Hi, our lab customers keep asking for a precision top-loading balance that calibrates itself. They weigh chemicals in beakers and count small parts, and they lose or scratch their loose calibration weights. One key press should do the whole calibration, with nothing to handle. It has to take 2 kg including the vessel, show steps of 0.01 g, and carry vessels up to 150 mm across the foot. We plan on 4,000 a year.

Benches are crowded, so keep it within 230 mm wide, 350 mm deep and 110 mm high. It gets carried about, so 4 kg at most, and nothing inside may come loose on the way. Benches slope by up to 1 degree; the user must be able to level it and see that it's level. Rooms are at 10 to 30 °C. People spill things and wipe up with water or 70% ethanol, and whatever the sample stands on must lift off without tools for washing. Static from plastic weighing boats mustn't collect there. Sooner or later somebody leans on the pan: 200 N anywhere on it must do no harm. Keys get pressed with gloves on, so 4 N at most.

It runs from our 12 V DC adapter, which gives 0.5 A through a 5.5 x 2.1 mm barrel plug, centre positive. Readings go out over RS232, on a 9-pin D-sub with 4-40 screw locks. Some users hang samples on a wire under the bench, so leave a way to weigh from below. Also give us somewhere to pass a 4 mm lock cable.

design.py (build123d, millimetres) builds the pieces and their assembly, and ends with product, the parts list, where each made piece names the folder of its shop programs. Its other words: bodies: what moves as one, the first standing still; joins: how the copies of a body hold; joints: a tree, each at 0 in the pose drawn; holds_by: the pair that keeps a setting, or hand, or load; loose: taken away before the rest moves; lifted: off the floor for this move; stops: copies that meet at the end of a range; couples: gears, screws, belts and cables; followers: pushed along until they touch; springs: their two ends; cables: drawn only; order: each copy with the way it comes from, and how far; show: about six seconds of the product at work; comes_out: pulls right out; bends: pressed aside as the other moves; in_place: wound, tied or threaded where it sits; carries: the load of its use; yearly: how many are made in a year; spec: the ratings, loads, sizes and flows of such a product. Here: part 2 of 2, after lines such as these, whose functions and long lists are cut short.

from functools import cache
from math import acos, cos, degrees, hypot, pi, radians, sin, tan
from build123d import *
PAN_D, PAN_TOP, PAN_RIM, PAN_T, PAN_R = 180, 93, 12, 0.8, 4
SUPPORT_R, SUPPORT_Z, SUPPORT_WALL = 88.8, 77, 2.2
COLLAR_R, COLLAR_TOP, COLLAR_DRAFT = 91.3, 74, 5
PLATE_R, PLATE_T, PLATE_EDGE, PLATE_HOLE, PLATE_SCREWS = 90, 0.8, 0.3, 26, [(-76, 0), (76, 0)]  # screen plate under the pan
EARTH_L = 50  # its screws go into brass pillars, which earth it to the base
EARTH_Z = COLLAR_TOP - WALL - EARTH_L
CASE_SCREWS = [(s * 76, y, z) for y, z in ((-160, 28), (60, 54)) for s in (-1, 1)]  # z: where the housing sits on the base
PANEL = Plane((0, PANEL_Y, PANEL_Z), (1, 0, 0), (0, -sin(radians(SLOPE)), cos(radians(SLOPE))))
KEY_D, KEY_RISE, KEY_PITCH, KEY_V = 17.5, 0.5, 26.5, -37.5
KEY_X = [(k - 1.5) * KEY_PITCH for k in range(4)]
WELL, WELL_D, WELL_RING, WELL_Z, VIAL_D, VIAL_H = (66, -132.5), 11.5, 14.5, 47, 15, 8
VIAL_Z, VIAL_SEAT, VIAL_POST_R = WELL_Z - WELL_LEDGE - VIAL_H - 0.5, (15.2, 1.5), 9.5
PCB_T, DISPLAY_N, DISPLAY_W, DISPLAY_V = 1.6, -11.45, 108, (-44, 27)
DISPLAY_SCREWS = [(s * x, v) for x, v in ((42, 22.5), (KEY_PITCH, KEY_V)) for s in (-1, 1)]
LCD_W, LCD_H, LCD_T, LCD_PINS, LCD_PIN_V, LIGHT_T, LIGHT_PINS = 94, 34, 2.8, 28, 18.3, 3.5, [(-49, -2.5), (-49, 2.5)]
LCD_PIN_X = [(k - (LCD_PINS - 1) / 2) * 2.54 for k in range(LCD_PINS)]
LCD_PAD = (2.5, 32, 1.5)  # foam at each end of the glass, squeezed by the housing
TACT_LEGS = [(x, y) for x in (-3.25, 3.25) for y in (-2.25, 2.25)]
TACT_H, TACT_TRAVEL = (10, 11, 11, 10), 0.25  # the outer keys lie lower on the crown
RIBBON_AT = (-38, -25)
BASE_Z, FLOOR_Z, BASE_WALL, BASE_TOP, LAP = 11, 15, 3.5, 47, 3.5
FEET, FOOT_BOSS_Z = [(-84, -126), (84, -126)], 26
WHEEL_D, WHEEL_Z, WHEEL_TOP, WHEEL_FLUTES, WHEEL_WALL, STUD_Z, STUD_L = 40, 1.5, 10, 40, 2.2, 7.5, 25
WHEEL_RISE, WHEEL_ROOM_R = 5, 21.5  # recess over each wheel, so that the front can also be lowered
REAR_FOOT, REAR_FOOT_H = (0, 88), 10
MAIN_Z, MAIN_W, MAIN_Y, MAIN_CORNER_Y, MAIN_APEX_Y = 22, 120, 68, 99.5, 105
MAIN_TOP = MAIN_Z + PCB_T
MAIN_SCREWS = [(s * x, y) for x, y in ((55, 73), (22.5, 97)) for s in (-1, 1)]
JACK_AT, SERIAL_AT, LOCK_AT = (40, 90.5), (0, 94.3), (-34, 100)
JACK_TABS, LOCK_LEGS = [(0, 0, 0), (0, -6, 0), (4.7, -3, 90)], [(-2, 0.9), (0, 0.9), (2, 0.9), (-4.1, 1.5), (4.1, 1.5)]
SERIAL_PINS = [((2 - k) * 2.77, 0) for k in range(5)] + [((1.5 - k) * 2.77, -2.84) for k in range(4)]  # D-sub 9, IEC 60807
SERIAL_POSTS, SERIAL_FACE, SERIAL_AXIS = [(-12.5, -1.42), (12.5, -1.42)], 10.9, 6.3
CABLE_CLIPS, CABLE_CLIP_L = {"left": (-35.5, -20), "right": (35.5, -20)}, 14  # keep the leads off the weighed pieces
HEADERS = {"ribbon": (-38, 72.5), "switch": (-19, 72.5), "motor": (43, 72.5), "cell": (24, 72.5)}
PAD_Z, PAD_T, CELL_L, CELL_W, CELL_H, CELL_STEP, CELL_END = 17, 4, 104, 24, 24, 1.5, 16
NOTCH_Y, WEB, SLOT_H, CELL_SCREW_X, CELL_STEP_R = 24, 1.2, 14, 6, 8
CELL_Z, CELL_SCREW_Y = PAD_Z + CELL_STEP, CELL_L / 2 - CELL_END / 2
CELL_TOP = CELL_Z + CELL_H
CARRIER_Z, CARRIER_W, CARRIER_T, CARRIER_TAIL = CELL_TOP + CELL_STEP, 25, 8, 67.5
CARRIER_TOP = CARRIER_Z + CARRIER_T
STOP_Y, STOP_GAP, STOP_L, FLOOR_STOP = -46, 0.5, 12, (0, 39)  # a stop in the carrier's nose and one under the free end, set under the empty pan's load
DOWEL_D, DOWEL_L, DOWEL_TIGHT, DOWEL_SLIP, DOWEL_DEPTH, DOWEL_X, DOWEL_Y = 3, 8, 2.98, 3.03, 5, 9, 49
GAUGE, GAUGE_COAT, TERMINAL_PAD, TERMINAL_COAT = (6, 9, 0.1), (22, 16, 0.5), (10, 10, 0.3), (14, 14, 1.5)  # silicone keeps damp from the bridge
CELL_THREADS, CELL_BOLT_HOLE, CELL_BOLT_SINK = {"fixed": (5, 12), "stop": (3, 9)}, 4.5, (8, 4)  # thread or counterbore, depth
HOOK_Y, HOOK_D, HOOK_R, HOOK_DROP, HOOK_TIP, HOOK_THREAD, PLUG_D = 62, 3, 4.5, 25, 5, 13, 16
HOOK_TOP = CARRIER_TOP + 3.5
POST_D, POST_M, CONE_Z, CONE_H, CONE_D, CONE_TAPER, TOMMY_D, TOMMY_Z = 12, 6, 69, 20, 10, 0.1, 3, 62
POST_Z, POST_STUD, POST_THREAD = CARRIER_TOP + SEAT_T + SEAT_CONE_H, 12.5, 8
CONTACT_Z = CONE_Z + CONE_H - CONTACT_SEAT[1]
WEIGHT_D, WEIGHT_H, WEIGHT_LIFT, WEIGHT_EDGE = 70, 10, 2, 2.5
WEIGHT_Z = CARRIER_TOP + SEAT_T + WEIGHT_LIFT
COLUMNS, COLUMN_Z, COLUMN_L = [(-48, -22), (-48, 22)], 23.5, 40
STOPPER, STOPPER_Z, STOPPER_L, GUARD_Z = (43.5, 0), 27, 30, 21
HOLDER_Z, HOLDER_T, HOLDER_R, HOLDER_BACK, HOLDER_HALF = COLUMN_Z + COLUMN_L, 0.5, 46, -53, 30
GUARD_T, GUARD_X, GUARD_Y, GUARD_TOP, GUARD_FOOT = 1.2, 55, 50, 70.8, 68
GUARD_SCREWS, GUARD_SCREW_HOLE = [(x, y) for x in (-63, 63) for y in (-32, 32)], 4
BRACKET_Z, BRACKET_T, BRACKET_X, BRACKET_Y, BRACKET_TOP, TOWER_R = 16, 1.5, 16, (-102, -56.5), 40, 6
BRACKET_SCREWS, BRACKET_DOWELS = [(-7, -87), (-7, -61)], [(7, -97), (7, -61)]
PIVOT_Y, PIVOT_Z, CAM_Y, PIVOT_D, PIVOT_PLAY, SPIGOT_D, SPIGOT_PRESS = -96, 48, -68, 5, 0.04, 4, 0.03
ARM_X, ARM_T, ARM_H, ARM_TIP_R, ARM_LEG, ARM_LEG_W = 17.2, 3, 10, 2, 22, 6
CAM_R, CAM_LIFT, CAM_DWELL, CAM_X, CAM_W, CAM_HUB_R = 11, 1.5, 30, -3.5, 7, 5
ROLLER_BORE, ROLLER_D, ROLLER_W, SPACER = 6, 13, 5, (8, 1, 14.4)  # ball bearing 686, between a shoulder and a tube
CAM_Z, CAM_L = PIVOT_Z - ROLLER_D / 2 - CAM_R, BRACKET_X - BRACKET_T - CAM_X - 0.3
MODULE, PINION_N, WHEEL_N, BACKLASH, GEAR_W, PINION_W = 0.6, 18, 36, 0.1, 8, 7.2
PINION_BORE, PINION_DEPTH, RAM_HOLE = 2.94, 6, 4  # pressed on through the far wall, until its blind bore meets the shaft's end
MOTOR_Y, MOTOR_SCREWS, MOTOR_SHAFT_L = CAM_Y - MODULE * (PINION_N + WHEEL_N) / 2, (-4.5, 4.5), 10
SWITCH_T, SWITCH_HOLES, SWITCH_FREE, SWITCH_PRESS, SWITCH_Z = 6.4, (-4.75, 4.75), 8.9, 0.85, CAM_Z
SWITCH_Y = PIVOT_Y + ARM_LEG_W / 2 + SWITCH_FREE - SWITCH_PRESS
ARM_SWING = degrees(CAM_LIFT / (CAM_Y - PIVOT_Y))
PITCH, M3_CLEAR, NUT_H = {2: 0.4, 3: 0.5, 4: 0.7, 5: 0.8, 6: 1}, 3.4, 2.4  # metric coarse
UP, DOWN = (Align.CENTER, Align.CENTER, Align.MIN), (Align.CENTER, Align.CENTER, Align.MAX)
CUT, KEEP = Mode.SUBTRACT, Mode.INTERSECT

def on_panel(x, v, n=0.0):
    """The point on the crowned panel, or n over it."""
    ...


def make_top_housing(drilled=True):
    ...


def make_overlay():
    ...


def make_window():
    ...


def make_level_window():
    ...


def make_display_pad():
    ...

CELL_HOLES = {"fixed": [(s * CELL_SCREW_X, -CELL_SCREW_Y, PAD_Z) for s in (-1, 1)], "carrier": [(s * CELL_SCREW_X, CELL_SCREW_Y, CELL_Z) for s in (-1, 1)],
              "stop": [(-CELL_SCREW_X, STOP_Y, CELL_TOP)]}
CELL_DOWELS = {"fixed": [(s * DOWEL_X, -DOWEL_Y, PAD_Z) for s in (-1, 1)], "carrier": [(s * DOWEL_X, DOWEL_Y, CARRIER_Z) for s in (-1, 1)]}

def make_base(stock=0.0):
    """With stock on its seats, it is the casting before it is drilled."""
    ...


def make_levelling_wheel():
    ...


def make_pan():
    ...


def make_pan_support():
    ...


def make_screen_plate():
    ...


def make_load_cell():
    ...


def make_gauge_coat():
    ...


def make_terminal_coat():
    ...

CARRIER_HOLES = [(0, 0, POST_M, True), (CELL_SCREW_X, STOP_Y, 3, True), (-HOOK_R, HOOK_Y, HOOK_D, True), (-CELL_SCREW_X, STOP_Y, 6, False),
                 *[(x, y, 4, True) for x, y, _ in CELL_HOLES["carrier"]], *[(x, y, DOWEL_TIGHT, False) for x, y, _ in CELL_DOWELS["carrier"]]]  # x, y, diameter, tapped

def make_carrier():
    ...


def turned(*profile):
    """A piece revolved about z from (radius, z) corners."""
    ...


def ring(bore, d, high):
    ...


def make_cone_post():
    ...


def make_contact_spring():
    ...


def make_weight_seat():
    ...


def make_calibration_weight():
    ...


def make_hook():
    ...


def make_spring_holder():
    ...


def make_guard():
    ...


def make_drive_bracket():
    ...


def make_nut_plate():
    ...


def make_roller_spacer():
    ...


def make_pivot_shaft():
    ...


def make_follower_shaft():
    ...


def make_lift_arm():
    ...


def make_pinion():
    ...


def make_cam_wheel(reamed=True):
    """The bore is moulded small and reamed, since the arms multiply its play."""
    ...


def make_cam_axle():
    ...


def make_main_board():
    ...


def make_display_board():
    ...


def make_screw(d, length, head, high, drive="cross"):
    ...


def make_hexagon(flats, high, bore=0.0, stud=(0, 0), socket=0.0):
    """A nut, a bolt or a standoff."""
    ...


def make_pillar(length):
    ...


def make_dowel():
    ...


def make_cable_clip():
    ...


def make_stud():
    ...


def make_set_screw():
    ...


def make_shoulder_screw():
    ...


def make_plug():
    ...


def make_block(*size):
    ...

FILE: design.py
def make_motor():
    with BuildPart() as motor:
        Box(12, 10, 9, align=DOWN)
        with BuildSketch(Plane.XY.offset(-9)):
            Circle(6)
            Rectangle(13, 10, mode=KEEP)
        extrude(amount=-15)
        Cylinder(2, 0.8, align=UP)
        Cylinder(1.53, 9, mode=CUT)
        with Locations(*[(x, 0, 0) for x in MOTOR_SCREWS]):
            Cylinder(0.8, 4, mode=CUT)
        with Locations((-4, 0, -24), (4, 0, -24)):
            Box(0.4, 1.8, 3, align=DOWN)  # terminals
    return motor.part


def make_motor_shaft():
    with BuildPart() as shaft:
        with Locations((0, 0, MOTOR_SHAFT_L)):
            Cylinder(1.5, MOTOR_SHAFT_L + 4.5, align=DOWN)
            with Locations((0, 2, 0)):
                Box(3, 2, MOTOR_SHAFT_L - 1, align=DOWN, mode=CUT)
    return shaft.part


def make_switch_case():
    with BuildPart() as case:
        with Locations((0, 2.2, 0)):
            Box(19.8, 10.2, SWITCH_T, align=UP)
        with Locations(*[(x, 0, 0) for x in SWITCH_HOLES]):
            Hole(2.35 / 2)
        with Locations(Location((-2.5, 6.2, SWITCH_T / 2), (90, 0, 0))):
            Cylinder(1.05, 2.4, mode=CUT)
        with Locations(*[(x, -6.1, SWITCH_T / 2) for x in (-8, 0.8, 8)]):
            Box(0.5, 6.4, 3.2)  # terminals
    return case.part


def make_tact_body():
    with BuildPart() as body:
        Box(6, 6, 3.5, align=UP)
        with Locations((0, 0, 3.5)):
            Hole(1.85, 1.3)
        with Locations(*[(x, y, 1.3) for x, y in TACT_LEGS]):
            Box(0.6, 0.7, 4.8, align=DOWN)
    return body.part


def make_lcd_glass():
    with BuildPart() as glass:
        Box(LCD_W, LCD_H, LCD_T, align=UP)
        with Locations(*[(x, LCD_PIN_V, 1.3) for x in LCD_PIN_X]):
            Box(0.6, 0.3, LIGHT_T + 4.5, align=DOWN)
            with Locations((0, -0.7, 0)):
                Box(0.6, 1.4, 1.3, align=DOWN)
    return glass.part


def make_lcd_segments():
    with BuildPart() as segments:
        with BuildSketch():
            with Locations((-2, 3), (6, 3), (14, 3)):
                with GridLocations(0, 16.5, 1, 2):
                    Rectangle(3.8, 1.8)
                with GridLocations(5, 9.2, 2, 2):
                    Rectangle(0.9, 8.8)
            with Locations((2, -5.8)):
                Circle(0.8)
        extrude(amount=0.05)
    return segments.part


def make_backlight():
    with BuildPart() as light:
        Box(LCD_W, LCD_H, LIGHT_T, align=UP)
        with Locations((LIGHT_PINS[0][0] + 0.5, 0, 0)):
            Box(4, 10, LIGHT_T - 1, align=UP)
        with Locations(*LIGHT_PINS):
            Box(0.5, 0.5, 3.5, align=DOWN)
    return light.part


def make_jack():
    with BuildPart() as jack:  # barrel 5.5 x 2.1, centre plus
        with Locations((0, -6.45, 0)):
            Box(9, 14.5, 11, align=UP)
        with Locations(Location((0, -13.7, 6.5), (-90, 0, 0))):
            Cylinder(3.2, 9.5, align=UP, mode=CUT)
            with Locations((0, 0, 1)):
                Cylinder(1, 9, align=UP)
        with Locations(*[Location((x, y, 1), (0, 0, turn)) for x, y, turn in JACK_TABS]):
            Box(2.4, 0.5, 4.5, align=DOWN)
    return jack.part


def make_serial_socket():
    with BuildPart() as socket:  # D-sub 9 socket with 4-40 screw locks, 25 mm apart
        with Locations((0, 1.8 - SERIAL_FACE / 2 - 0.9, 0)):
            Box(30.8, SERIAL_FACE + 1.8, 12.5, align=UP)
        with BuildSketch(Plane((0, -SERIAL_FACE, SERIAL_AXIS), (1, 0, 0), (0, -1, 0))):
            with BuildSketch() as shell:
                Polygon((-7.2, -3.95), (7.2, -3.95), (8.6, 3.95), (-8.6, 3.95), align=None)
                fillet(shell.vertices(), 2.4)
            with Locations(*[(x, y + 1.42) for x, y in SERIAL_PINS]):
                Circle(0.55, mode=CUT)
            with Locations(*[(x, 0) for x, _ in SERIAL_POSTS]):
                RegularPolygon(2.7, 6)
                Circle(1.42, mode=CUT)
        extrude(amount=6)
        for d, places in ((0.6, SERIAL_PINS), (3, SERIAL_POSTS)):
            with Locations(*places):
                Cylinder(d / 2, 3.2, align=DOWN)
    return socket.part


def make_lock_body():
    with BuildPart() as body:
        Box(8.6, 4.5, 4.4, align=UP)
        with Locations((0, -2.25, 2.2)):
            Box(4.1, 2, 1.7, mode=CUT)
        with Locations(*[(x, 0) for x, _ in LOCK_LEGS]):
            Box(0.4, 0.5, 3.2, align=DOWN)
    return body.part


def make_vial():
    with BuildPart() as vial:
        Cylinder(VIAL_D / 2, VIAL_H, align=UP)
        with BuildSketch(Plane.XY.offset(VIAL_H)):  # the ring that the bubble is read by
            Circle(3.2)
            Circle(2.8, mode=CUT)
        extrude(amount=-0.2, mode=CUT)
    return vial.part


def along_x(x, y, z, way=1):
    return Plane((x, y, z), (0, 1, 0), (way, 0, 0)).location


def from_below(x, y, z):
    return Location((x, y, z), (180, 0, 0))


MOTOR = Plane((BRACKET_X, MOTOR_Y, CAM_Z), (0, 0, 1), (-1, 0, 0)).location
SWITCH = Plane((-BRACKET_X - SWITCH_T, SWITCH_Y, SWITCH_Z), (0, 0, 1), (1, 0, 0)).location
DISPLAY = PANEL.location * Pos(0, 0, DISPLAY_N)
JACK, SERIAL, LOCK = (Location((*p, MAIN_TOP), (0, 0, 180)) for p in (JACK_AT, SERIAL_AT, LOCK_AT))
GAUGES = [Location((0, y, z), (turn, 0, 0)) for z, turn in ((CELL_TOP, 0), (CELL_Z, 180)) for y in (-NOTCH_Y, NOTCH_Y)]
TERMINAL, SENSOR = ((CELL_W / 2, -CELL_SCREW_Y, CELL_Z + z) for z in (14, 4))

if __name__ == "__main__":
    wheel, stud, arm, gauge, tact = make_levelling_wheel(), make_stud(), make_lift_arm(), make_block(*GAUGE), make_tact_body()
    m3, nut, dowel = make_screw(3, 6, 5.6, 2.4), make_hexagon(5.5, NUT_H, 3), make_dowel()
    washer = ring(5.3, 10, 1)
    low_button, high_button = (turned((0, 2.7), (1.75, 2.7), (1.75, h), (0, h)) for h in TACT_H[:2])
    assembly = Compound(children=[
        make_base(),  # Base-1
        make_top_housing(),  # Top housing-1
        PANEL.location * make_overlay(),  # Overlay-1
        PANEL.location * make_window(),  # Window-1
        Pos(*WELL, WELL_Z) * make_level_window(),  # Level window-1
        make_pan(),  # Pan-1
        make_pan_support(),  # Pan support-1
        Pos(0, 0, COLLAR_TOP) * make_screen_plate(),  # Screen plate-1
        *[Pos(*p, COLLAR_TOP + PLATE_T) * make_screw(3, 8, 5.6, 2.4) for p in PLATE_SCREWS],  # Plate screw
        *[Pos(*p, EARTH_Z) * make_pillar(EARTH_L) for p in PLATE_SCREWS],  # Earth pillar
        *[from_below(x, y, z - 3) * make_screw(3.5, 13, 6.6, 2.9) for x, y, z in CASE_SCREWS],  # Case screw
        *[Pos(*p) * wheel for p in FEET],  # Levelling wheel
        *[from_below(*p, STUD_Z) * stud for p in FEET],  # Foot stud
        Pos(*REAR_FOOT, REAR_FOOT_H) * turned((0, -REAR_FOOT_H), (8.5, -REAR_FOOT_H), (10, 0), (0, 0)),  # Rear foot-1
        from_below(0, HOOK_Y, BASE_Z + 1) * make_plug(),  # Hook plug-1
        Pos(*WELL, VIAL_Z) * make_vial(),  # Level vial-1
        *[Pos(*p, FLOOR_Z) * make_cable_clip() for p in CABLE_CLIPS.values()],  # Cable clip
        make_load_cell(),  # Load cell-1
        *[place * gauge for place in GAUGES],  # Strain gauge
        *[place * make_gauge_coat() for place in GAUGES],  # Gauge coat
        along_x(*TERMINAL) * make_block(*TERMINAL_PAD),  # Bridge terminal-1
        along_x(*TERMINAL) * make_terminal_coat(),  # Terminal coat-1
        along_x(*SENSOR) * make_block(6, 4, 2),  # Temperature sensor-1
        *[from_below(x, y, z - PAD_T) * make_screw(5, 12, 9.5, 2.75, "button") for x, y, z in CELL_HOLES["fixed"]],  # Cell screw
        *[Pos(x, y, z - DOWEL_L / 2) * dowel for x, y, z in CELL_DOWELS["fixed"]],  # Cell dowel
        *[Pos(x, y, z - DOWEL_L / 2) * dowel for x, y, z in CELL_DOWELS["carrier"]],  # Carrier dowel
        Pos(0, 0, CARRIER_Z) * make_carrier(),  # Carrier-1
        *[from_below(x, y, z + CELL_BOLT_SINK[1]) * make_screw(4, 30, 7, 4, "socket") for x, y, z in CELL_HOLES["carrier"]],  # Carrier screw
        Pos(CELL_SCREW_X, STOP_Y, CELL_TOP + STOP_GAP + STOP_L) * make_set_screw(),  # Overload stop-1
        from_below(*FLOOR_STOP, CELL_Z - STOP_GAP - STOP_L) * make_set_screw(),  # Overload stop-2
        Pos(*CELL_HOLES["stop"][0]) * make_shoulder_screw(),  # Lift stop-1
        Pos(-HOOK_R, HOOK_Y, HOOK_TOP) * make_hook(),  # Hook-1
        *[Pos(*p) * nut for p in ((CELL_SCREW_X, STOP_Y, CARRIER_TOP), (-HOOK_R, HOOK_Y, CARRIER_TOP), (*FLOOR_STOP, BASE_Z - NUT_H))],  # Lock nut
        Pos(0, 0, CARRIER_TOP) * make_weight_seat(),  # Weight seat-1
        Pos(0, 0, POST_Z) * make_cone_post(),  # Cone post-1
        Pos(0, 0, CONTACT_Z) * make_contact_spring(),  # Contact spring-1
        Pos(0, 0, WEIGHT_Z) * make_calibration_weight(),  # Calibration weight-1
        *[Pos(*p, COLUMN_Z) * make_pillar(COLUMN_L) for p in COLUMNS],  # Column
        Pos(*STOPPER, STOPPER_Z) * make_pillar(STOPPER_L),  # Stopper column-1
        Pos(0, 0, HOLDER_Z) * make_spring_holder(),  # Spring holder-1
        *[Pos(*p, HOLDER_Z + HOLDER_T) * m3 for p in COLUMNS],  # Holder screw
        Pos(*STOPPER, STOPPER_Z + STOPPER_L) * make_shoulder_screw(),  # Stopper-1
        make_guard(),  # Guard-1
        *[Pos(*p, GUARD_Z + GUARD_T) * m3 for p in GUARD_SCREWS],  # Guard screw
        make_drive_bracket(),  # Drive bracket-1
        *[Pos(*p, BRACKET_Z + BRACKET_T) * m3 for p in BRACKET_SCREWS],  # Bracket screw
        *[Pos(*p, BASE_Z) * dowel for p in BRACKET_DOWELS],  # Bracket dowel
        *[along_x(x, PIVOT_Y, PIVOT_Z) * arm for x in (-ARM_X - ARM_T, ARM_X)],  # Lift arm
        along_x(0, PIVOT_Y, PIVOT_Z) * make_pivot_shaft(),  # Pivot shaft-1
        along_x(0, CAM_Y, PIVOT_Z) * make_follower_shaft(),  # Follower shaft-1
        along_x(-ROLLER_W / 2, CAM_Y, PIVOT_Z) * ring(ROLLER_BORE, 8.2, ROLLER_W),  # Roller inner ring-1
        along_x(-ROLLER_W / 2, CAM_Y, PIVOT_Z) * ring(8.6, ROLLER_D, ROLLER_W),  # Roller outer ring-1
        along_x(-ROLLER_W / 2, CAM_Y, PIVOT_Z, -1) * make_roller_spacer(),  # Roller spacer-1
        *[along_x(s * (BRACKET_X + 0.1), PIVOT_Y, PIVOT_Z, s) * washer for s in (-1, 1)],  # Pivot washer
        along_x(CAM_X, CAM_Y, CAM_Z) * make_cam_wheel(),  # Cam wheel-1
        along_x(-BRACKET_X, CAM_Y, CAM_Z) * make_cam_axle(),  # Cam axle-1
        MOTOR * make_motor(),  # Gear motor-1
        MOTOR * make_motor_shaft(),  # Motor shaft-1
        MOTOR * Pos(0, 0, MOTOR_SHAFT_L - PINION_DEPTH) * make_pinion(),  # Pinion-1
        *[MOTOR * Pos(x, 0, BRACKET_T) * make_screw(1.6, 3, 3, 1.6, "socket") for x in MOTOR_SCREWS],  # Motor screw
        SWITCH * make_switch_case(),  # Position switch-1
        SWITCH * Location((-2.5, SWITCH_FREE - SWITCH_PRESS, SWITCH_T / 2), (90, 0, 0)) * turned((0, 0), (0.6, 0), (1, 0.4), (1, 2.8), (0, 2.8)),  # Switch plunger-1
        *[SWITCH * from_below(x, 0, 0) * make_screw(2, 10, 4, 1.6) for x in SWITCH_HOLES],  # Switch screw
        SWITCH * Pos(0, 0, SWITCH_T + BRACKET_T) * make_nut_plate(),  # Nut plate-1
        Pos(0, 0, MAIN_Z) * make_main_board(),  # Main board-1
        *[Pos(*p, MAIN_TOP) * m3 for p in MAIN_SCREWS],  # Board screw
        JACK * make_jack(),  # Power jack-1
        SERIAL * make_serial_socket(),  # Serial socket-1
        LOCK * make_lock_body(),  # Lock switch-1
        LOCK * Pos(-1, -3.75, 1.45) * make_block(2, 5, 1.5),  # Lock slider-1
        DISPLAY * Pos(0, 0, -PCB_T) * make_display_board(),  # Display board-1
        *[DISPLAY * from_below(*p, -PCB_T) * make_screw(2.2, 8, 4.2, 1.8) for p in DISPLAY_SCREWS],  # Display screw
        DISPLAY * make_backlight(),  # LED backlight-1
        DISPLAY * Pos(0, 0, LIGHT_T) * make_lcd_glass(),  # LCD glass-1
        DISPLAY * Pos(0, 0, LIGHT_T + LCD_T) * make_lcd_segments(),  # LCD segments-1
        *[DISPLAY * Pos(s * (LCD_W - LCD_PAD[0]) / 2, 0, LIGHT_T + LCD_T) * make_display_pad() for s in (-1, 1)],  # Display pad
        *[DISPLAY * Pos(x, KEY_V) * tact for x in KEY_X[::3]],  # Outer key switch
        *[DISPLAY * Pos(x, KEY_V) * low_button for x in KEY_X[::3]],  # Outer key button
        *[DISPLAY * Pos(x, KEY_V) * tact for x in KEY_X[1:3]],  # Inner key switch
        *[DISPLAY * Pos(x, KEY_V) * high_button for x in KEY_X[1:3]],  # Inner key button
    ])


def made(folder, material, finish, **more):
    return {"folder": folder, "material": material, "finish": finish, **more}


def bought(name, material, finish, grams, **more):
    return {"bought": name, "material": material, "finish": finish, "grams": grams, **more}


def thread(male, d, pitch, start, length):
    return {"male": male, "d": d, "pitch": pitch, "from": list(start), "to": [start[0], start[1], start[2] - length]}


def copies(name, count):
    return [f"{name}-{k + 1}" for k in range(count)]


def put(names, way=(0, 0, 1), travel=80):
    return {"put": [names] if isinstance(names, str) else names, "from": list(way), "travel": travel}


def group(name, *steps):
    return {"group": name, "steps": list(steps)}


def wire(d, colour, *points):
    """A lead through these points, heading at each from the one before to the one after."""
    points = [Vector(p) for p in points]
    ways = [(points[min(k + 1, len(points) - 1)] - points[max(k - 1, 0)]).normalized() for k in range(len(points))]
    return {"d": d, "finish": colour + " plastic", "through": [["frame", list(p), list(w)] for p, w in zip(points, ways)]}


def act(name, joint, to, grip, at, by, curve):
    return {"act": name, "joint": joint, "from": 0, "to": to, "grip": grip, "at": list(at), "hold": "Base-1", "by": by, "curve": curve, "source": "worked"}


def spot(place, *point):
    return tuple((place * Pos(*point)).position)


def clipped(side, across, layer=0):
    x, y = CABLE_CLIPS[side]
    return [(x + across, y + k * (CABLE_CLIP_L / 2 + 2), FLOOR_Z + 3 + 1.2 * layer) for k in (-1, 0, 1)]


def to_header(name, pin=0.0):
    x, y = HEADERS[name]
    return [(x + pin, y - 12, MAIN_TOP + 10), (x + pin, y - 2, MAIN_TOP + 11), (x + pin, y, MAIN_TOP)]


BELOW, LEFT, RIGHT, OUT, IN = (0, 0, -1), (-1, 0, 0), (1, 0, 0), tuple(PANEL.z_dir), tuple(-PANEL.z_dir)
KEYS = list(zip(("zero", "print", "function", "tare"), KEY_X, ("Outer key %s-1", "Inner key %s-1", "Inner key %s-2", "Outer key %s-2")))
CAPACITY, CELL_SINK = 21.6, 0.33  # N at 2200 g, and how far it sinks the pan
MOTOR_NAME, SWITCH_NAME = "N20 gear motor 12 V 0.5 W, 30 rpm, 0.06 N m", "snap-action microswitch 20 x 10, pin plunger, 1.5 N"
LOCK_NAME, LCD_NAME = "right-angle slide switch, 2 mm travel, 12 V 0.1 A", "segment LCD glass 7 digits, 28 pins at 2.54, 94 x 34"
TACT_NAME = "tactile switch 6 x 6 x %d, through-hole, 1.6 N"

product = {
    "name": "Precision top-loading balance with internal calibration",
    "yearly": 4000,
    "pieces": {
        "Base": made("base", "aluminium A380", "#9a9ea6 paint"),
        "Top housing": made("top_housing", "ABS", "#ecebef plastic"),
        "Overlay": made("overlay", "PETG", "#d3d5d7 plastic", flexible=True),
        "Window": made("window", "PC", "clear"),
        "Level window": made("level_window", "PC", "clear"),
        "Display pad": made("display_pad", "foam", "white rubber"),
        "Pan": made("pan", "stainless steel 304", "stainless steel"),
        "Pan support": made("pan_support", "PBT-GF30", "black plastic"),
        "Screen plate": made("screen_plate", "stainless steel 304", "stainless steel"),
        "Levelling wheel": made("levelling_wheel", "ABS", "#a4a8b0 plastic"),
        "Load cell": made("load_cell", "aluminium 7075-T6", "aluminium"),
        "Gauge coat": made("gauge_coat", "silicone", "white rubber"),
        "Terminal coat": made("terminal_coat", "silicone", "white rubber"),
        "Carrier": made("carrier", "aluminium 6061-T6", "aluminium", threads=[thread(False, d, PITCH[d], (x, y, CARRIER_T), CARRIER_T) for x, y, d, tapped in CARRIER_HOLES if tapped]),
        "Hook": made("hook", "stainless steel 304", "stainless steel", threads=[thread(True, HOOK_D, 0.5, (0, 0, 0), HOOK_THREAD)]),
        "Weight seat": made("weight_seat", "aluminium 6061-T6", "aluminium"),
        "Cone post": made("cone_post", "stainless steel 303", "stainless steel", threads=[thread(True, POST_M, 1, (0, 0, POST_THREAD - POST_STUD), POST_THREAD)]),
        "Contact spring": made("contact_spring", "stainless steel 304", "stainless steel"),
        "Calibration weight": made("calibration_weight", "stainless steel 316", "stainless steel"),
        "Spring holder": made("spring_holder", "stainless spring steel 301", "stainless steel", flexible=True),
        "Guard": made("guard", "aluminium 5052-H32", "aluminium"),
        "Drive bracket": made("drive_bracket", "galvanised steel DX51D", "zinc steel"),
        "Lift arm": made("lift_arm", "stainless steel 304", "stainless steel"),
        "Pivot shaft": made("pivot_shaft", "stainless steel 303", "stainless steel"),
        "Follower shaft": made("follower_shaft", "stainless steel 303", "stainless steel"),
        "Nut plate": made("nut_plate", "stainless steel 304", "stainless steel"),
        "Roller spacer": made("roller_spacer", "stainless steel 304", "stainless steel"),
        "Cam wheel": made("cam_wheel", "acetal (POM)", "white plastic"),
        "Pinion": made("pinion", "PA6", "#e6dfc8 plastic"),
        "Cam axle": made("cam_axle", "stainless steel 303", "stainless steel"),
        "Main board": made("main_board", "FR4", "green"),
        "Display board": made("display_board", "FR4", "green"),
        "Plate screw": {"bought": "ISO7045 M3x8"},
        "Case screw": {"bought": "TAPPING 3.5x13"},
        "Display screw": {"bought": "TAPPING 2.2x8"},
        "Foot stud": {"bought": f"ISO4017 M6x{STUD_L}"},
        "Cell screw": {"bought": "ISO7380 M5x12"},
        "Carrier screw": {"bought": "ISO4762 M4x30"},
        "Overload stop": {"bought": f"ISO4026 M3x{STOP_L}"},
        "Lock nut": {"bought": "ISO4032 M3"},
        **{name + " screw": {"bought": "ISO7045 M3x6"} for name in ("Guard", "Bracket", "Board", "Holder")},
        "Motor screw": {"bought": "ISO4762 M1.6x3"},
        "Switch screw": {"bought": "ISO7045 M2x10"},
        **{name + " dowel": {"bought": f"ISO2338 {DOWEL_D}x{DOWEL_L}"} for name in ("Cell", "Carrier", "Bracket")},
        "Pivot washer": {"bought": "ISO7089 M5"},
        **{name: bought("shoulder screw 4 x 10, M3, 12.9", "alloy steel 12.9", "blackened steel", 2.1, threads=[thread(True, 3, 0.5, (0, 0, -1.5), 5.5)]) for name in ("Lift stop", "Stopper")},
        **{name: bought(f"brass pillar M3 x {length}, male-female, tapped 9 deep", "brass", "brass", round(0.22 * length, 1),
                        threads=[thread(True, 3, 0.5, (0, 0, 0), 6), thread(False, 3, 0.5, (0, 0, length), 9)])
           for name, length in (("Column", COLUMN_L), ("Stopper column", STOPPER_L), ("Earth pillar", EARTH_L))},
        "Cable clip": bought("self-adhesive cable clip 14 x 14", "pa66", "white plastic", 0.5),
        **{f"Roller {ring} ring": {"bought": "BEARING 686"} for ring in ("inner", "outer")},
        "Rear foot": bought("self-adhesive rubber foot 20 x 10, 6 kg", "rubber", "black rubber", 3),
        "Hook plug": bought("hole plug 16 mm, flat head 20, panel 0.8 to 3.2", "pa66", "black plastic", 1, flexible=True),
        "Level vial": bought("circular level vial 15 x 8", "acrylic", "#707478 plastic", 2),
        "Strain gauge": bought("foil strain gauge 350 ohm, modulus-compensated, 6 x 9", "polyimide", "#c8862a plastic", 0.01),
        "Bridge terminal": bought("bondable solder terminal, 6 pads, 10 x 10", "polyimide", "copper", 0.05),
        "Temperature sensor": bought("NTC temperature sensor 10 k, flat case", "epoxy", "black plastic", 0.1),
        "Gear motor": bought(MOTOR_NAME, "steel", "zinc steel", 8.5, threads=[thread(False, 1.6, 0.35, (x, 0, 0), 1.5) for x in MOTOR_SCREWS]),
        "Motor shaft": bought(MOTOR_NAME, "steel", "steel", 0.75),
        "Position switch": bought(SWITCH_NAME, "pbt", "black plastic", 1.6),
        "Switch plunger": bought(SWITCH_NAME, "pbt", "red plastic", 0.02),
        "Power jack": bought("DC barrel socket 5.5 x 2.1, for boards, 24 V 2.5 A", "pbt", "black plastic", 1.7),
        "Serial socket": bought("D-sub 9 socket, right angle, for boards", "pbt", "nickel", 9),
        "Lock switch": bought(LOCK_NAME, "zinc steel", "zinc steel", 0.4),
        "Lock slider": bought(LOCK_NAME, "pom", "black plastic", 0.04),
        "LED backlight": bought("LED backlight panel 94 x 34, white, 3 V 40 mA", "acrylic", "white plastic", 17),
        "LCD glass": bought(LCD_NAME, "glass", "#dfeaf3 plastic", 22),
        "LCD segments": bought(LCD_NAME, "polariser film", "black plastic", 0.01),
        **{f"{side} key switch": bought(TACT_NAME % h, "pa6", "black plastic", 0.25) for side, h in zip(("Outer", "Inner"), TACT_H)},
        **{f"{side} key button": bought(TACT_NAME % h, "pom", "grey plastic", 0.1) for side, h in zip(("Outer", "Inner"), TACT_H)},
    },
    "bodies": {
        "frame": ["Base-1"],
        "carrier": ["Carrier-1", "Cone post-1", "Weight seat-1", "Hook-1", "Overload stop-1", *copies("Lock nut", 2), *copies("Carrier screw", 2),
                    *copies("Carrier dowel", 2), "Contact spring-1"],  # the cell's free end moves with it
        "support": ["Pan support-1"],
        "pan": ["Pan-1"],
        "left foot": ["Levelling wheel-1", "Foot stud-1"],
        "right foot": ["Levelling wheel-2", "Foot stud-2"],
        "pinion": ["Motor shaft-1", "Pinion-1"],
        "cam": ["Cam wheel-1"],
        "arms": [*copies("Lift arm", 2), "Pivot shaft-1", "Follower shaft-1", "Roller inner ring-1", "Roller spacer-1", *copies("Pivot washer", 2)],
        "roller": ["Roller outer ring-1"],
        "weight": ["Calibration weight-1"],
        "plunger": ["Switch plunger-1"],
        "lock": ["Lock slider-1"],
        **{name + " button": [copy % "button"] for name, _, copy in KEYS},
    },
    "joins": [
        ["Rear foot-1", "Base-1", "glue"], ["Hook plug-1", "Base-1", "snap"], ["Level vial-1", "Base-1", "glue"],
        ["Overlay-1", "Top housing-1", "glue"], ["Window-1", "Top housing-1", "glue"], ["Level window-1", "Top housing-1", "glue"],
        *[[part, "LCD glass-1", "glue"] for part in ("LED backlight-1", *copies("Display pad", 2))],  # adhesive tape
        ["LCD segments-1", "LCD glass-1", "glue"],  # the segments are darkened crystal inside the glass
        *[[f"Levelling wheel-{k}", f"Foot stud-{k}", "overmould"] for k in (1, 2)],
        *[[part, "Load cell-1", "glue"] for part in (*copies("Strain gauge", 4), *copies("Gauge coat", 4), "Bridge terminal-1", "Terminal coat-1", "Temperature sensor-1")],
        *[[dowel, host, "press"] for name, host in (("Cell", "Base-1"), ("Bracket", "Base-1"), ("Carrier", "Carrier-1")) for dowel in copies(name + " dowel", 2)],
        ["Contact spring-1", "Cone post-1", "press"],
        *[[shaft, arm, "press"] for shaft in ("Pivot shaft-1", "Follower shaft-1") for arm in copies("Lift arm", 2)],
        ["Pinion-1", "Motor shaft-1", "press"], ["Cam axle-1", "Drive bracket-1", "press"], ["Roller inner ring-1", "Follower shaft-1", "press"],
        *[[clip, "Base-1", "glue"] for clip in copies("Cable clip", 2)],
        *[[part, "Main board-1", "solder"] for part in ("Power jack-1", "Serial socket-1", "Lock switch-1")],
        *[[part, "Display board-1", "solder"] for part in ("LED backlight-1", "LCD glass-1", *[copy % "switch" for _, _, copy in KEYS])],
    ],
    "joints": [
        # Nothing slides: the cell's four webs bend and guide the carrier
        {"name": "weigh", "type": "slide", "on": "frame", "moves": "carrier", "at": [0, 0, CARRIER_Z], "axis": BELOW, "range": [-STOP_GAP, STOP_GAP], "holds_by": "load"},
        {"name": "lift pan", "type": "slide", "on": "support", "moves": "pan", "at": [0, 0, PAN_TOP], "axis": [0, 0, 1], "range": [0, 40], "loose": True},
        {"name": "lift support", "type": "slide", "on": "carrier", "moves": "support", "at": [0, 0, CONE_Z], "axis": [0, 0, 1], "range": [0, 30], "loose": True},
        *[{"name": f"level {side}", "type": "screw", "on": "frame", "moves": f"{side} foot", "at": [*p, BASE_Z], "axis": BELOW, "pitch": 1, "range": [-WHEEL_RISE * 360, (STUD_Z + STUD_L - WHEEL_TOP - WHEEL_RISE + 0.5) * 360], "comes_out": True, "lifted": True}
          for side, p in zip(("left", "right"), FEET)],
        {"name": "motor", "type": "hinge", "on": "frame", "moves": "pinion", "at": [BRACKET_X, MOTOR_Y, CAM_Z], "axis": RIGHT},
        {"name": "cam", "type": "hinge", "on": "frame", "moves": "cam", "at": [CAM_X + CAM_W, CAM_Y, CAM_Z], "axis": RIGHT},
        # The range is the cam's stroke; a knock can lift the arms a little further, until the holder meets its stopper
        {"name": "arms", "type": "hinge", "on": "frame", "moves": "arms", "at": [0, PIVOT_Y, PIVOT_Z], "axis": RIGHT, "range": [-ARM_SWING - 0.1, 0.05]},
        {"name": "roller", "type": "hinge", "on": "arms", "moves": "roller", "at": [0, CAM_Y, PIVOT_Z], "axis": RIGHT},  # the cam rolls it round
        # The weight has no slide: its four cones ride on the arms' tips
        {"name": "weight", "type": "slide", "on": "frame", "moves": "weight", "at": [0, 0, WEIGHT_Z], "axis": [0, 0, 1], "range": [-WEIGHT_LIFT, 0]},
        {"name": "parked", "type": "slide", "on": "frame", "moves": "plunger", "at": spot(SWITCH, -2.5, SWITCH_FREE, SWITCH_T / 2), "axis": [0, 1, 0], "range": [-SWITCH_PRESS, 1 - SWITCH_PRESS]},
        {"name": "lock", "type": "slide", "on": "frame", "moves": "lock", "at": spot(LOCK, 0, -2, 2.2), "axis": LEFT, "range": [0, 2]},
        *[{"name": name + " key", "type": "slide", "on": "frame", "moves": name + " button", "at": spot(DISPLAY, x, KEY_V, 3.5), "axis": IN, "range": [0, TACT_TRAVEL]} for name, x, _ in KEYS],
    ],
    "stops": [
        {"joint": "weigh", "at": STOP_GAP, "between": ["Overload stop-1", "Load cell-1"]},
        {"joint": "weigh", "at": -STOP_GAP, "between": ["Carrier-1", "Lift stop-1"]},
        {"joint": "weight", "at": -WEIGHT_LIFT, "between": ["Calibration weight-1", "Weight seat-1"]},
        *[{"joint": f"level {side}", "at": -WHEEL_RISE * 360, "between": [f"Levelling wheel-{k}", "Base-1"]} for k, side in ((1, "left"), (2, "right"))],
    ],
    "couples": [{"follows": "cam", "drive": "motor", "ratio": -PINION_N / WHEEL_N, "between": ["Cam wheel-1", "Pinion-1"]}],
    "followers": [
        {"joint": "arms", "between": ["Roller outer ring-1", "Cam wheel-1"], "toward": -1},
        {"joint": "weight", "between": ["Calibration weight-1", "Lift arm-1", "Weight seat-1"], "toward": -1},
        {"joint": "parked", "between": ["Switch plunger-1", "Lift arm-1"], "toward": -1},
    ],
    "springs": [{"copy": "Load cell-1", "from": ["frame", [0, -CELL_SCREW_Y, PAD_Z]], "to": ["carrier", [0, CELL_SCREW_Y, CARRIER_Z]]}],
    "bends": [["Spring holder-1", "Calibration weight-1"]],
    "cables": [  # the leads end in plugs on the boards' headers
        *[wire(1, "grey", spot(DISPLAY, RIBBON_AT[0] + pin, RIBBON_AT[1], -PCB_T), spot(DISPLAY, RIBBON_AT[0] + pin, RIBBON_AT[1], -11), (pin / 2 - 36, -125, 23), (pin / 2 - 36, -44, 21),
               *clipped("left", pin / 2), (pin / 2 - 36, 35, 21), *to_header("ribbon", pin)) for pin in range(-9, 10, 2)],
        *[wire(0.8, colour, (CELL_W / 2 + 0.3, TERMINAL[1] + 0.8 * pin, TERMINAL[2]), (19, TERMINAL[1] + pin, 30), (32 + pin / 2, -37, 22), *clipped("right", pin / 2 - 2), (22 + pin, 35, 22), *to_header("cell", pin - 2))
          for colour, pin in zip(("red", "orange", "green", "white", "brown", "black"), range(-5, 6, 2))],  # excitation, sense and signal pairs
        *[wire(0.8, "yellow", (CELL_W / 2 + 2, SENSOR[1] + pin, SENSOR[2]), (24, SENSOR[1] + pin, 22), (35 + pin / 2, -38, 21), *clipped("right", pin / 2 + 1.5, 1), (30 + pin, 35, 22), *to_header("cell", pin + 6)) for pin in (-1, 1)],
        *[wire(0.3, "red", spot(place, 3, pin, 0.1), spot(place, CELL_W / 2 + 0.6, pin, 0.4), (CELL_W / 2 + 1, place.position.Y - 8, TERMINAL[2] + pin), (CELL_W / 2 + 0.3, TERMINAL[1] + 4, TERMINAL[2] + pin))
          for place in GAUGES for pin in (-1, 1)],
        *[wire(1, colour, spot(MOTOR, x, 0, -27), spot(MOTOR, x, 2, -31), (39 + pin, -46, 22), *clipped("right", pin / 2 + 3), (36 + pin, 35, 22), *to_header("motor", pin)) for colour, x, pin in (("red", 4, -1), ("black", -4, 1))],
        *[wire(1, "blue", spot(SWITCH, x, -9.3, SWITCH_T / 2), spot(SWITCH, x, -12, 0), (pin - 30, -46, 24), *clipped("left", pin / 2 + 4, 1), (pin - 28, 35, 23), *to_header("switch", pin)) for x, pin in ((-8, -1), (0.8, 1))],
    ],
    "order": [
        put("Base-1"), put([*copies("Cell dowel", 2), *copies("Bracket dowel", 2)]), put(["Rear foot-1", "Hook plug-1"], BELOW, 20), put(["Level vial-1", *copies("Cable clip", 2)]),
        *[step for k in (1, 2) for step in (group(f"foot {k}", put(f"Foot stud-{k}"), put(f"Levelling wheel-{k}", BELOW)), put(f"@foot {k}", BELOW, 30))],  # the wheel is moulded round its stud
        group("main", put("Main board-1"), put(["Power jack-1", "Serial socket-1"]), put(["Lock switch-1", "Lock slider-1"])),
        {"put": ["@main"], "path": [[0, 0, 0.2], [0, -12, 0], [0, 0, 50]]}, put(copies("Board screw", 4)),
        group("cell", put("Load cell-1"), put(copies("Strain gauge", 2)), put(["Strain gauge-3", "Strain gauge-4"], BELOW), put(["Bridge terminal-1", "Temperature sensor-1"], RIGHT),
              {"put": [*copies("Gauge coat", 4), "Terminal coat-1"], "in_place": "poured"},
              group("carrier", put("Carrier-1"), put(copies("Carrier dowel", 2), BELOW), put("Hook-1", BELOW), put("Overload stop-1"), put(copies("Lock nut", 2)), put("Weight seat-1"), put("Cone post-1")),
              put("@carrier"), put(copies("Carrier screw", 2), BELOW), put("Lift stop-1")),
        put("@cell"), put(copies("Cell screw", 2), BELOW), put("Overload stop-2", BELOW), put("Lock nut-3", BELOW),
        group("drive", put("Drive bracket-1"),
              group("arm", put("Follower shaft-1"), put(["Roller inner ring-1", "Roller outer ring-1"], LEFT), put("Roller spacer-1", LEFT), put("Lift arm-1", LEFT),
                    put("Pivot shaft-1", RIGHT), put("Pivot washer-1", RIGHT)),
              put("@arm", LEFT), put("Pivot washer-2", RIGHT, 10), put("Lift arm-2", RIGHT),
              put(["Gear motor-1", "Motor shaft-1"], RIGHT), put(copies("Motor screw", 2), LEFT, 8), put("Pinion-1", LEFT, 10),
              put("Cam wheel-1", (0, 1, 0), 40), put("Cam axle-1", LEFT),
              put(["Position switch-1", "Switch plunger-1"], LEFT), put("Nut plate-1"), put(copies("Switch screw", 2), LEFT)),
        put("@drive"), put(copies("Bracket screw", 2)),
        put([*copies("Column", 2), "Stopper column-1", *copies("Earth pillar", 2)]), put("Calibration weight-1"), put("Spring holder-1"), put([*copies("Holder screw", 2), "Stopper-1"]),
        put("Guard-1"), put(copies("Guard screw", 4)),
        group("cover", put("Top housing-1"), put(["Window-1", "Level window-1"]), put("Overlay-1"),
              group("display", put("Display board-1"), put("LED backlight-1", OUT), put(["LCD glass-1", "LCD segments-1"], OUT), put(copies("Display pad", 2), OUT),
                    *[put([copy % "switch", copy % "button"], OUT) for _, _, copy in KEYS]),
              put("@display", IN), put(copies("Display screw", 4), IN)),
        put("@cover", travel=100), put(copies("Case screw", 4), BELOW),
        put("Screen plate-1"), put(copies("Plate screw", 2)), put("Contact spring-1"), put("Pan support-1"), put("Pan-1"),
    ],

    "show": [
        {"move": {"level left": 360}, "seconds": 0.8},
        {"move": {"zero key": TACT_TRAVEL}, "seconds": 0.3}, {"light": True, "seconds": 0.3}, {"move": {"zero key": 0}, "seconds": 0.3},
        {"move": {"motor": 720}, "seconds": 2.5, "steady": True},
        {"move": {"weigh": CELL_SINK}, "seconds": 0.4}, {"move": {"weigh": 0}, "seconds": 0.4},
        {"move": {"lift pan": 40}, "seconds": 0.7}, {"move": {"lift pan": 0}, "seconds": 0.7},
    ],
    "carries": [{"on": ["Pan-1"], "newtons": CAPACITY}],
    "spec": {
        "size": [208, 317, 93],  # over the wheels; the housing is 201 wide
        "grams": 3500,
        "volts": 12, "watts": 6,  # the adapter's rating
        "wetted": ["Pan-1"], "meets": ["water", "ethanol"], "range_c": [10, 30],
        "loads": [{"on": "Pan-1", "newtons": CAPACITY, "way": BELOW, "at": [0, -PAN_D / 4, PAN_TOP]}],
        "work": [{"drive": "motor", "by": "motor", "out": "weight", "travel": WEIGHT_LIFT, "newtons": 7.5, "rated": 60}],
        "acts": [
            {"act": "plug in the supply", "mate": "DC barrel plug 5.5 x 2.1", "from": 0, "to": 9.5, "at": list(spot(JACK, 0, -13.7, 6.5)), "hold": "Base-1",
             "by": ["contact spring of the bought socket"], "curve": [[0, 0], [3, 10], [5, 6], [9.5, 6]], "source": "worked"},
            *[act(f"turn {side} levelling wheel", f"level {side}", 720, f"Levelling wheel-{k}", (x, y - WHEEL_D / 2, (WHEEL_Z + WHEEL_TOP) / 2),
                  [[f"Foot stud-{k}", "Base-1"], "bench friction"], [[0, 30], [30, 22], [720, 22]]) for k, side, (x, y) in zip((1, 2), ("left", "right"), FEET)],
            # The finger presses the film, and the film the button
            *[act(f"key press {name}", name + " key", TACT_TRAVEL, copy % "button", on_panel(x, KEY_V, -0.3), ["snap dome of the bought switch", "embossed film"],
                  [[0, 1.2], [0.15, 3], [0.2, 2.3], [TACT_TRAVEL, 3.3]]) for name, x, copy in KEYS],
            act("load the pan to its stop", "weigh", STOP_GAP, "Pan-1", (0, 0, PAN_TOP), ["Load cell-1"], [[0, 0], [CELL_SINK, CAPACITY], [STOP_GAP, round(CAPACITY * STOP_GAP / CELL_SINK)]]),
            act("lift the pan off", "lift pan", 40, "Pan-1", (PAN_D / 2, 0, PAN_TOP - PAN_RIM / 2), [], [[0, 1.3], [1.3, 1.9], [40, 1.9]]),
            act("lift the support off with the pan on it", "lift support", 30, "Pan support-1", (SUPPORT_R, 0, SUPPORT_Z + 2), [["Pan support-1", "Cone post-1"]], [[0, 2.4], [1.3, 3], [30, 3]]),
        ],
    },
}
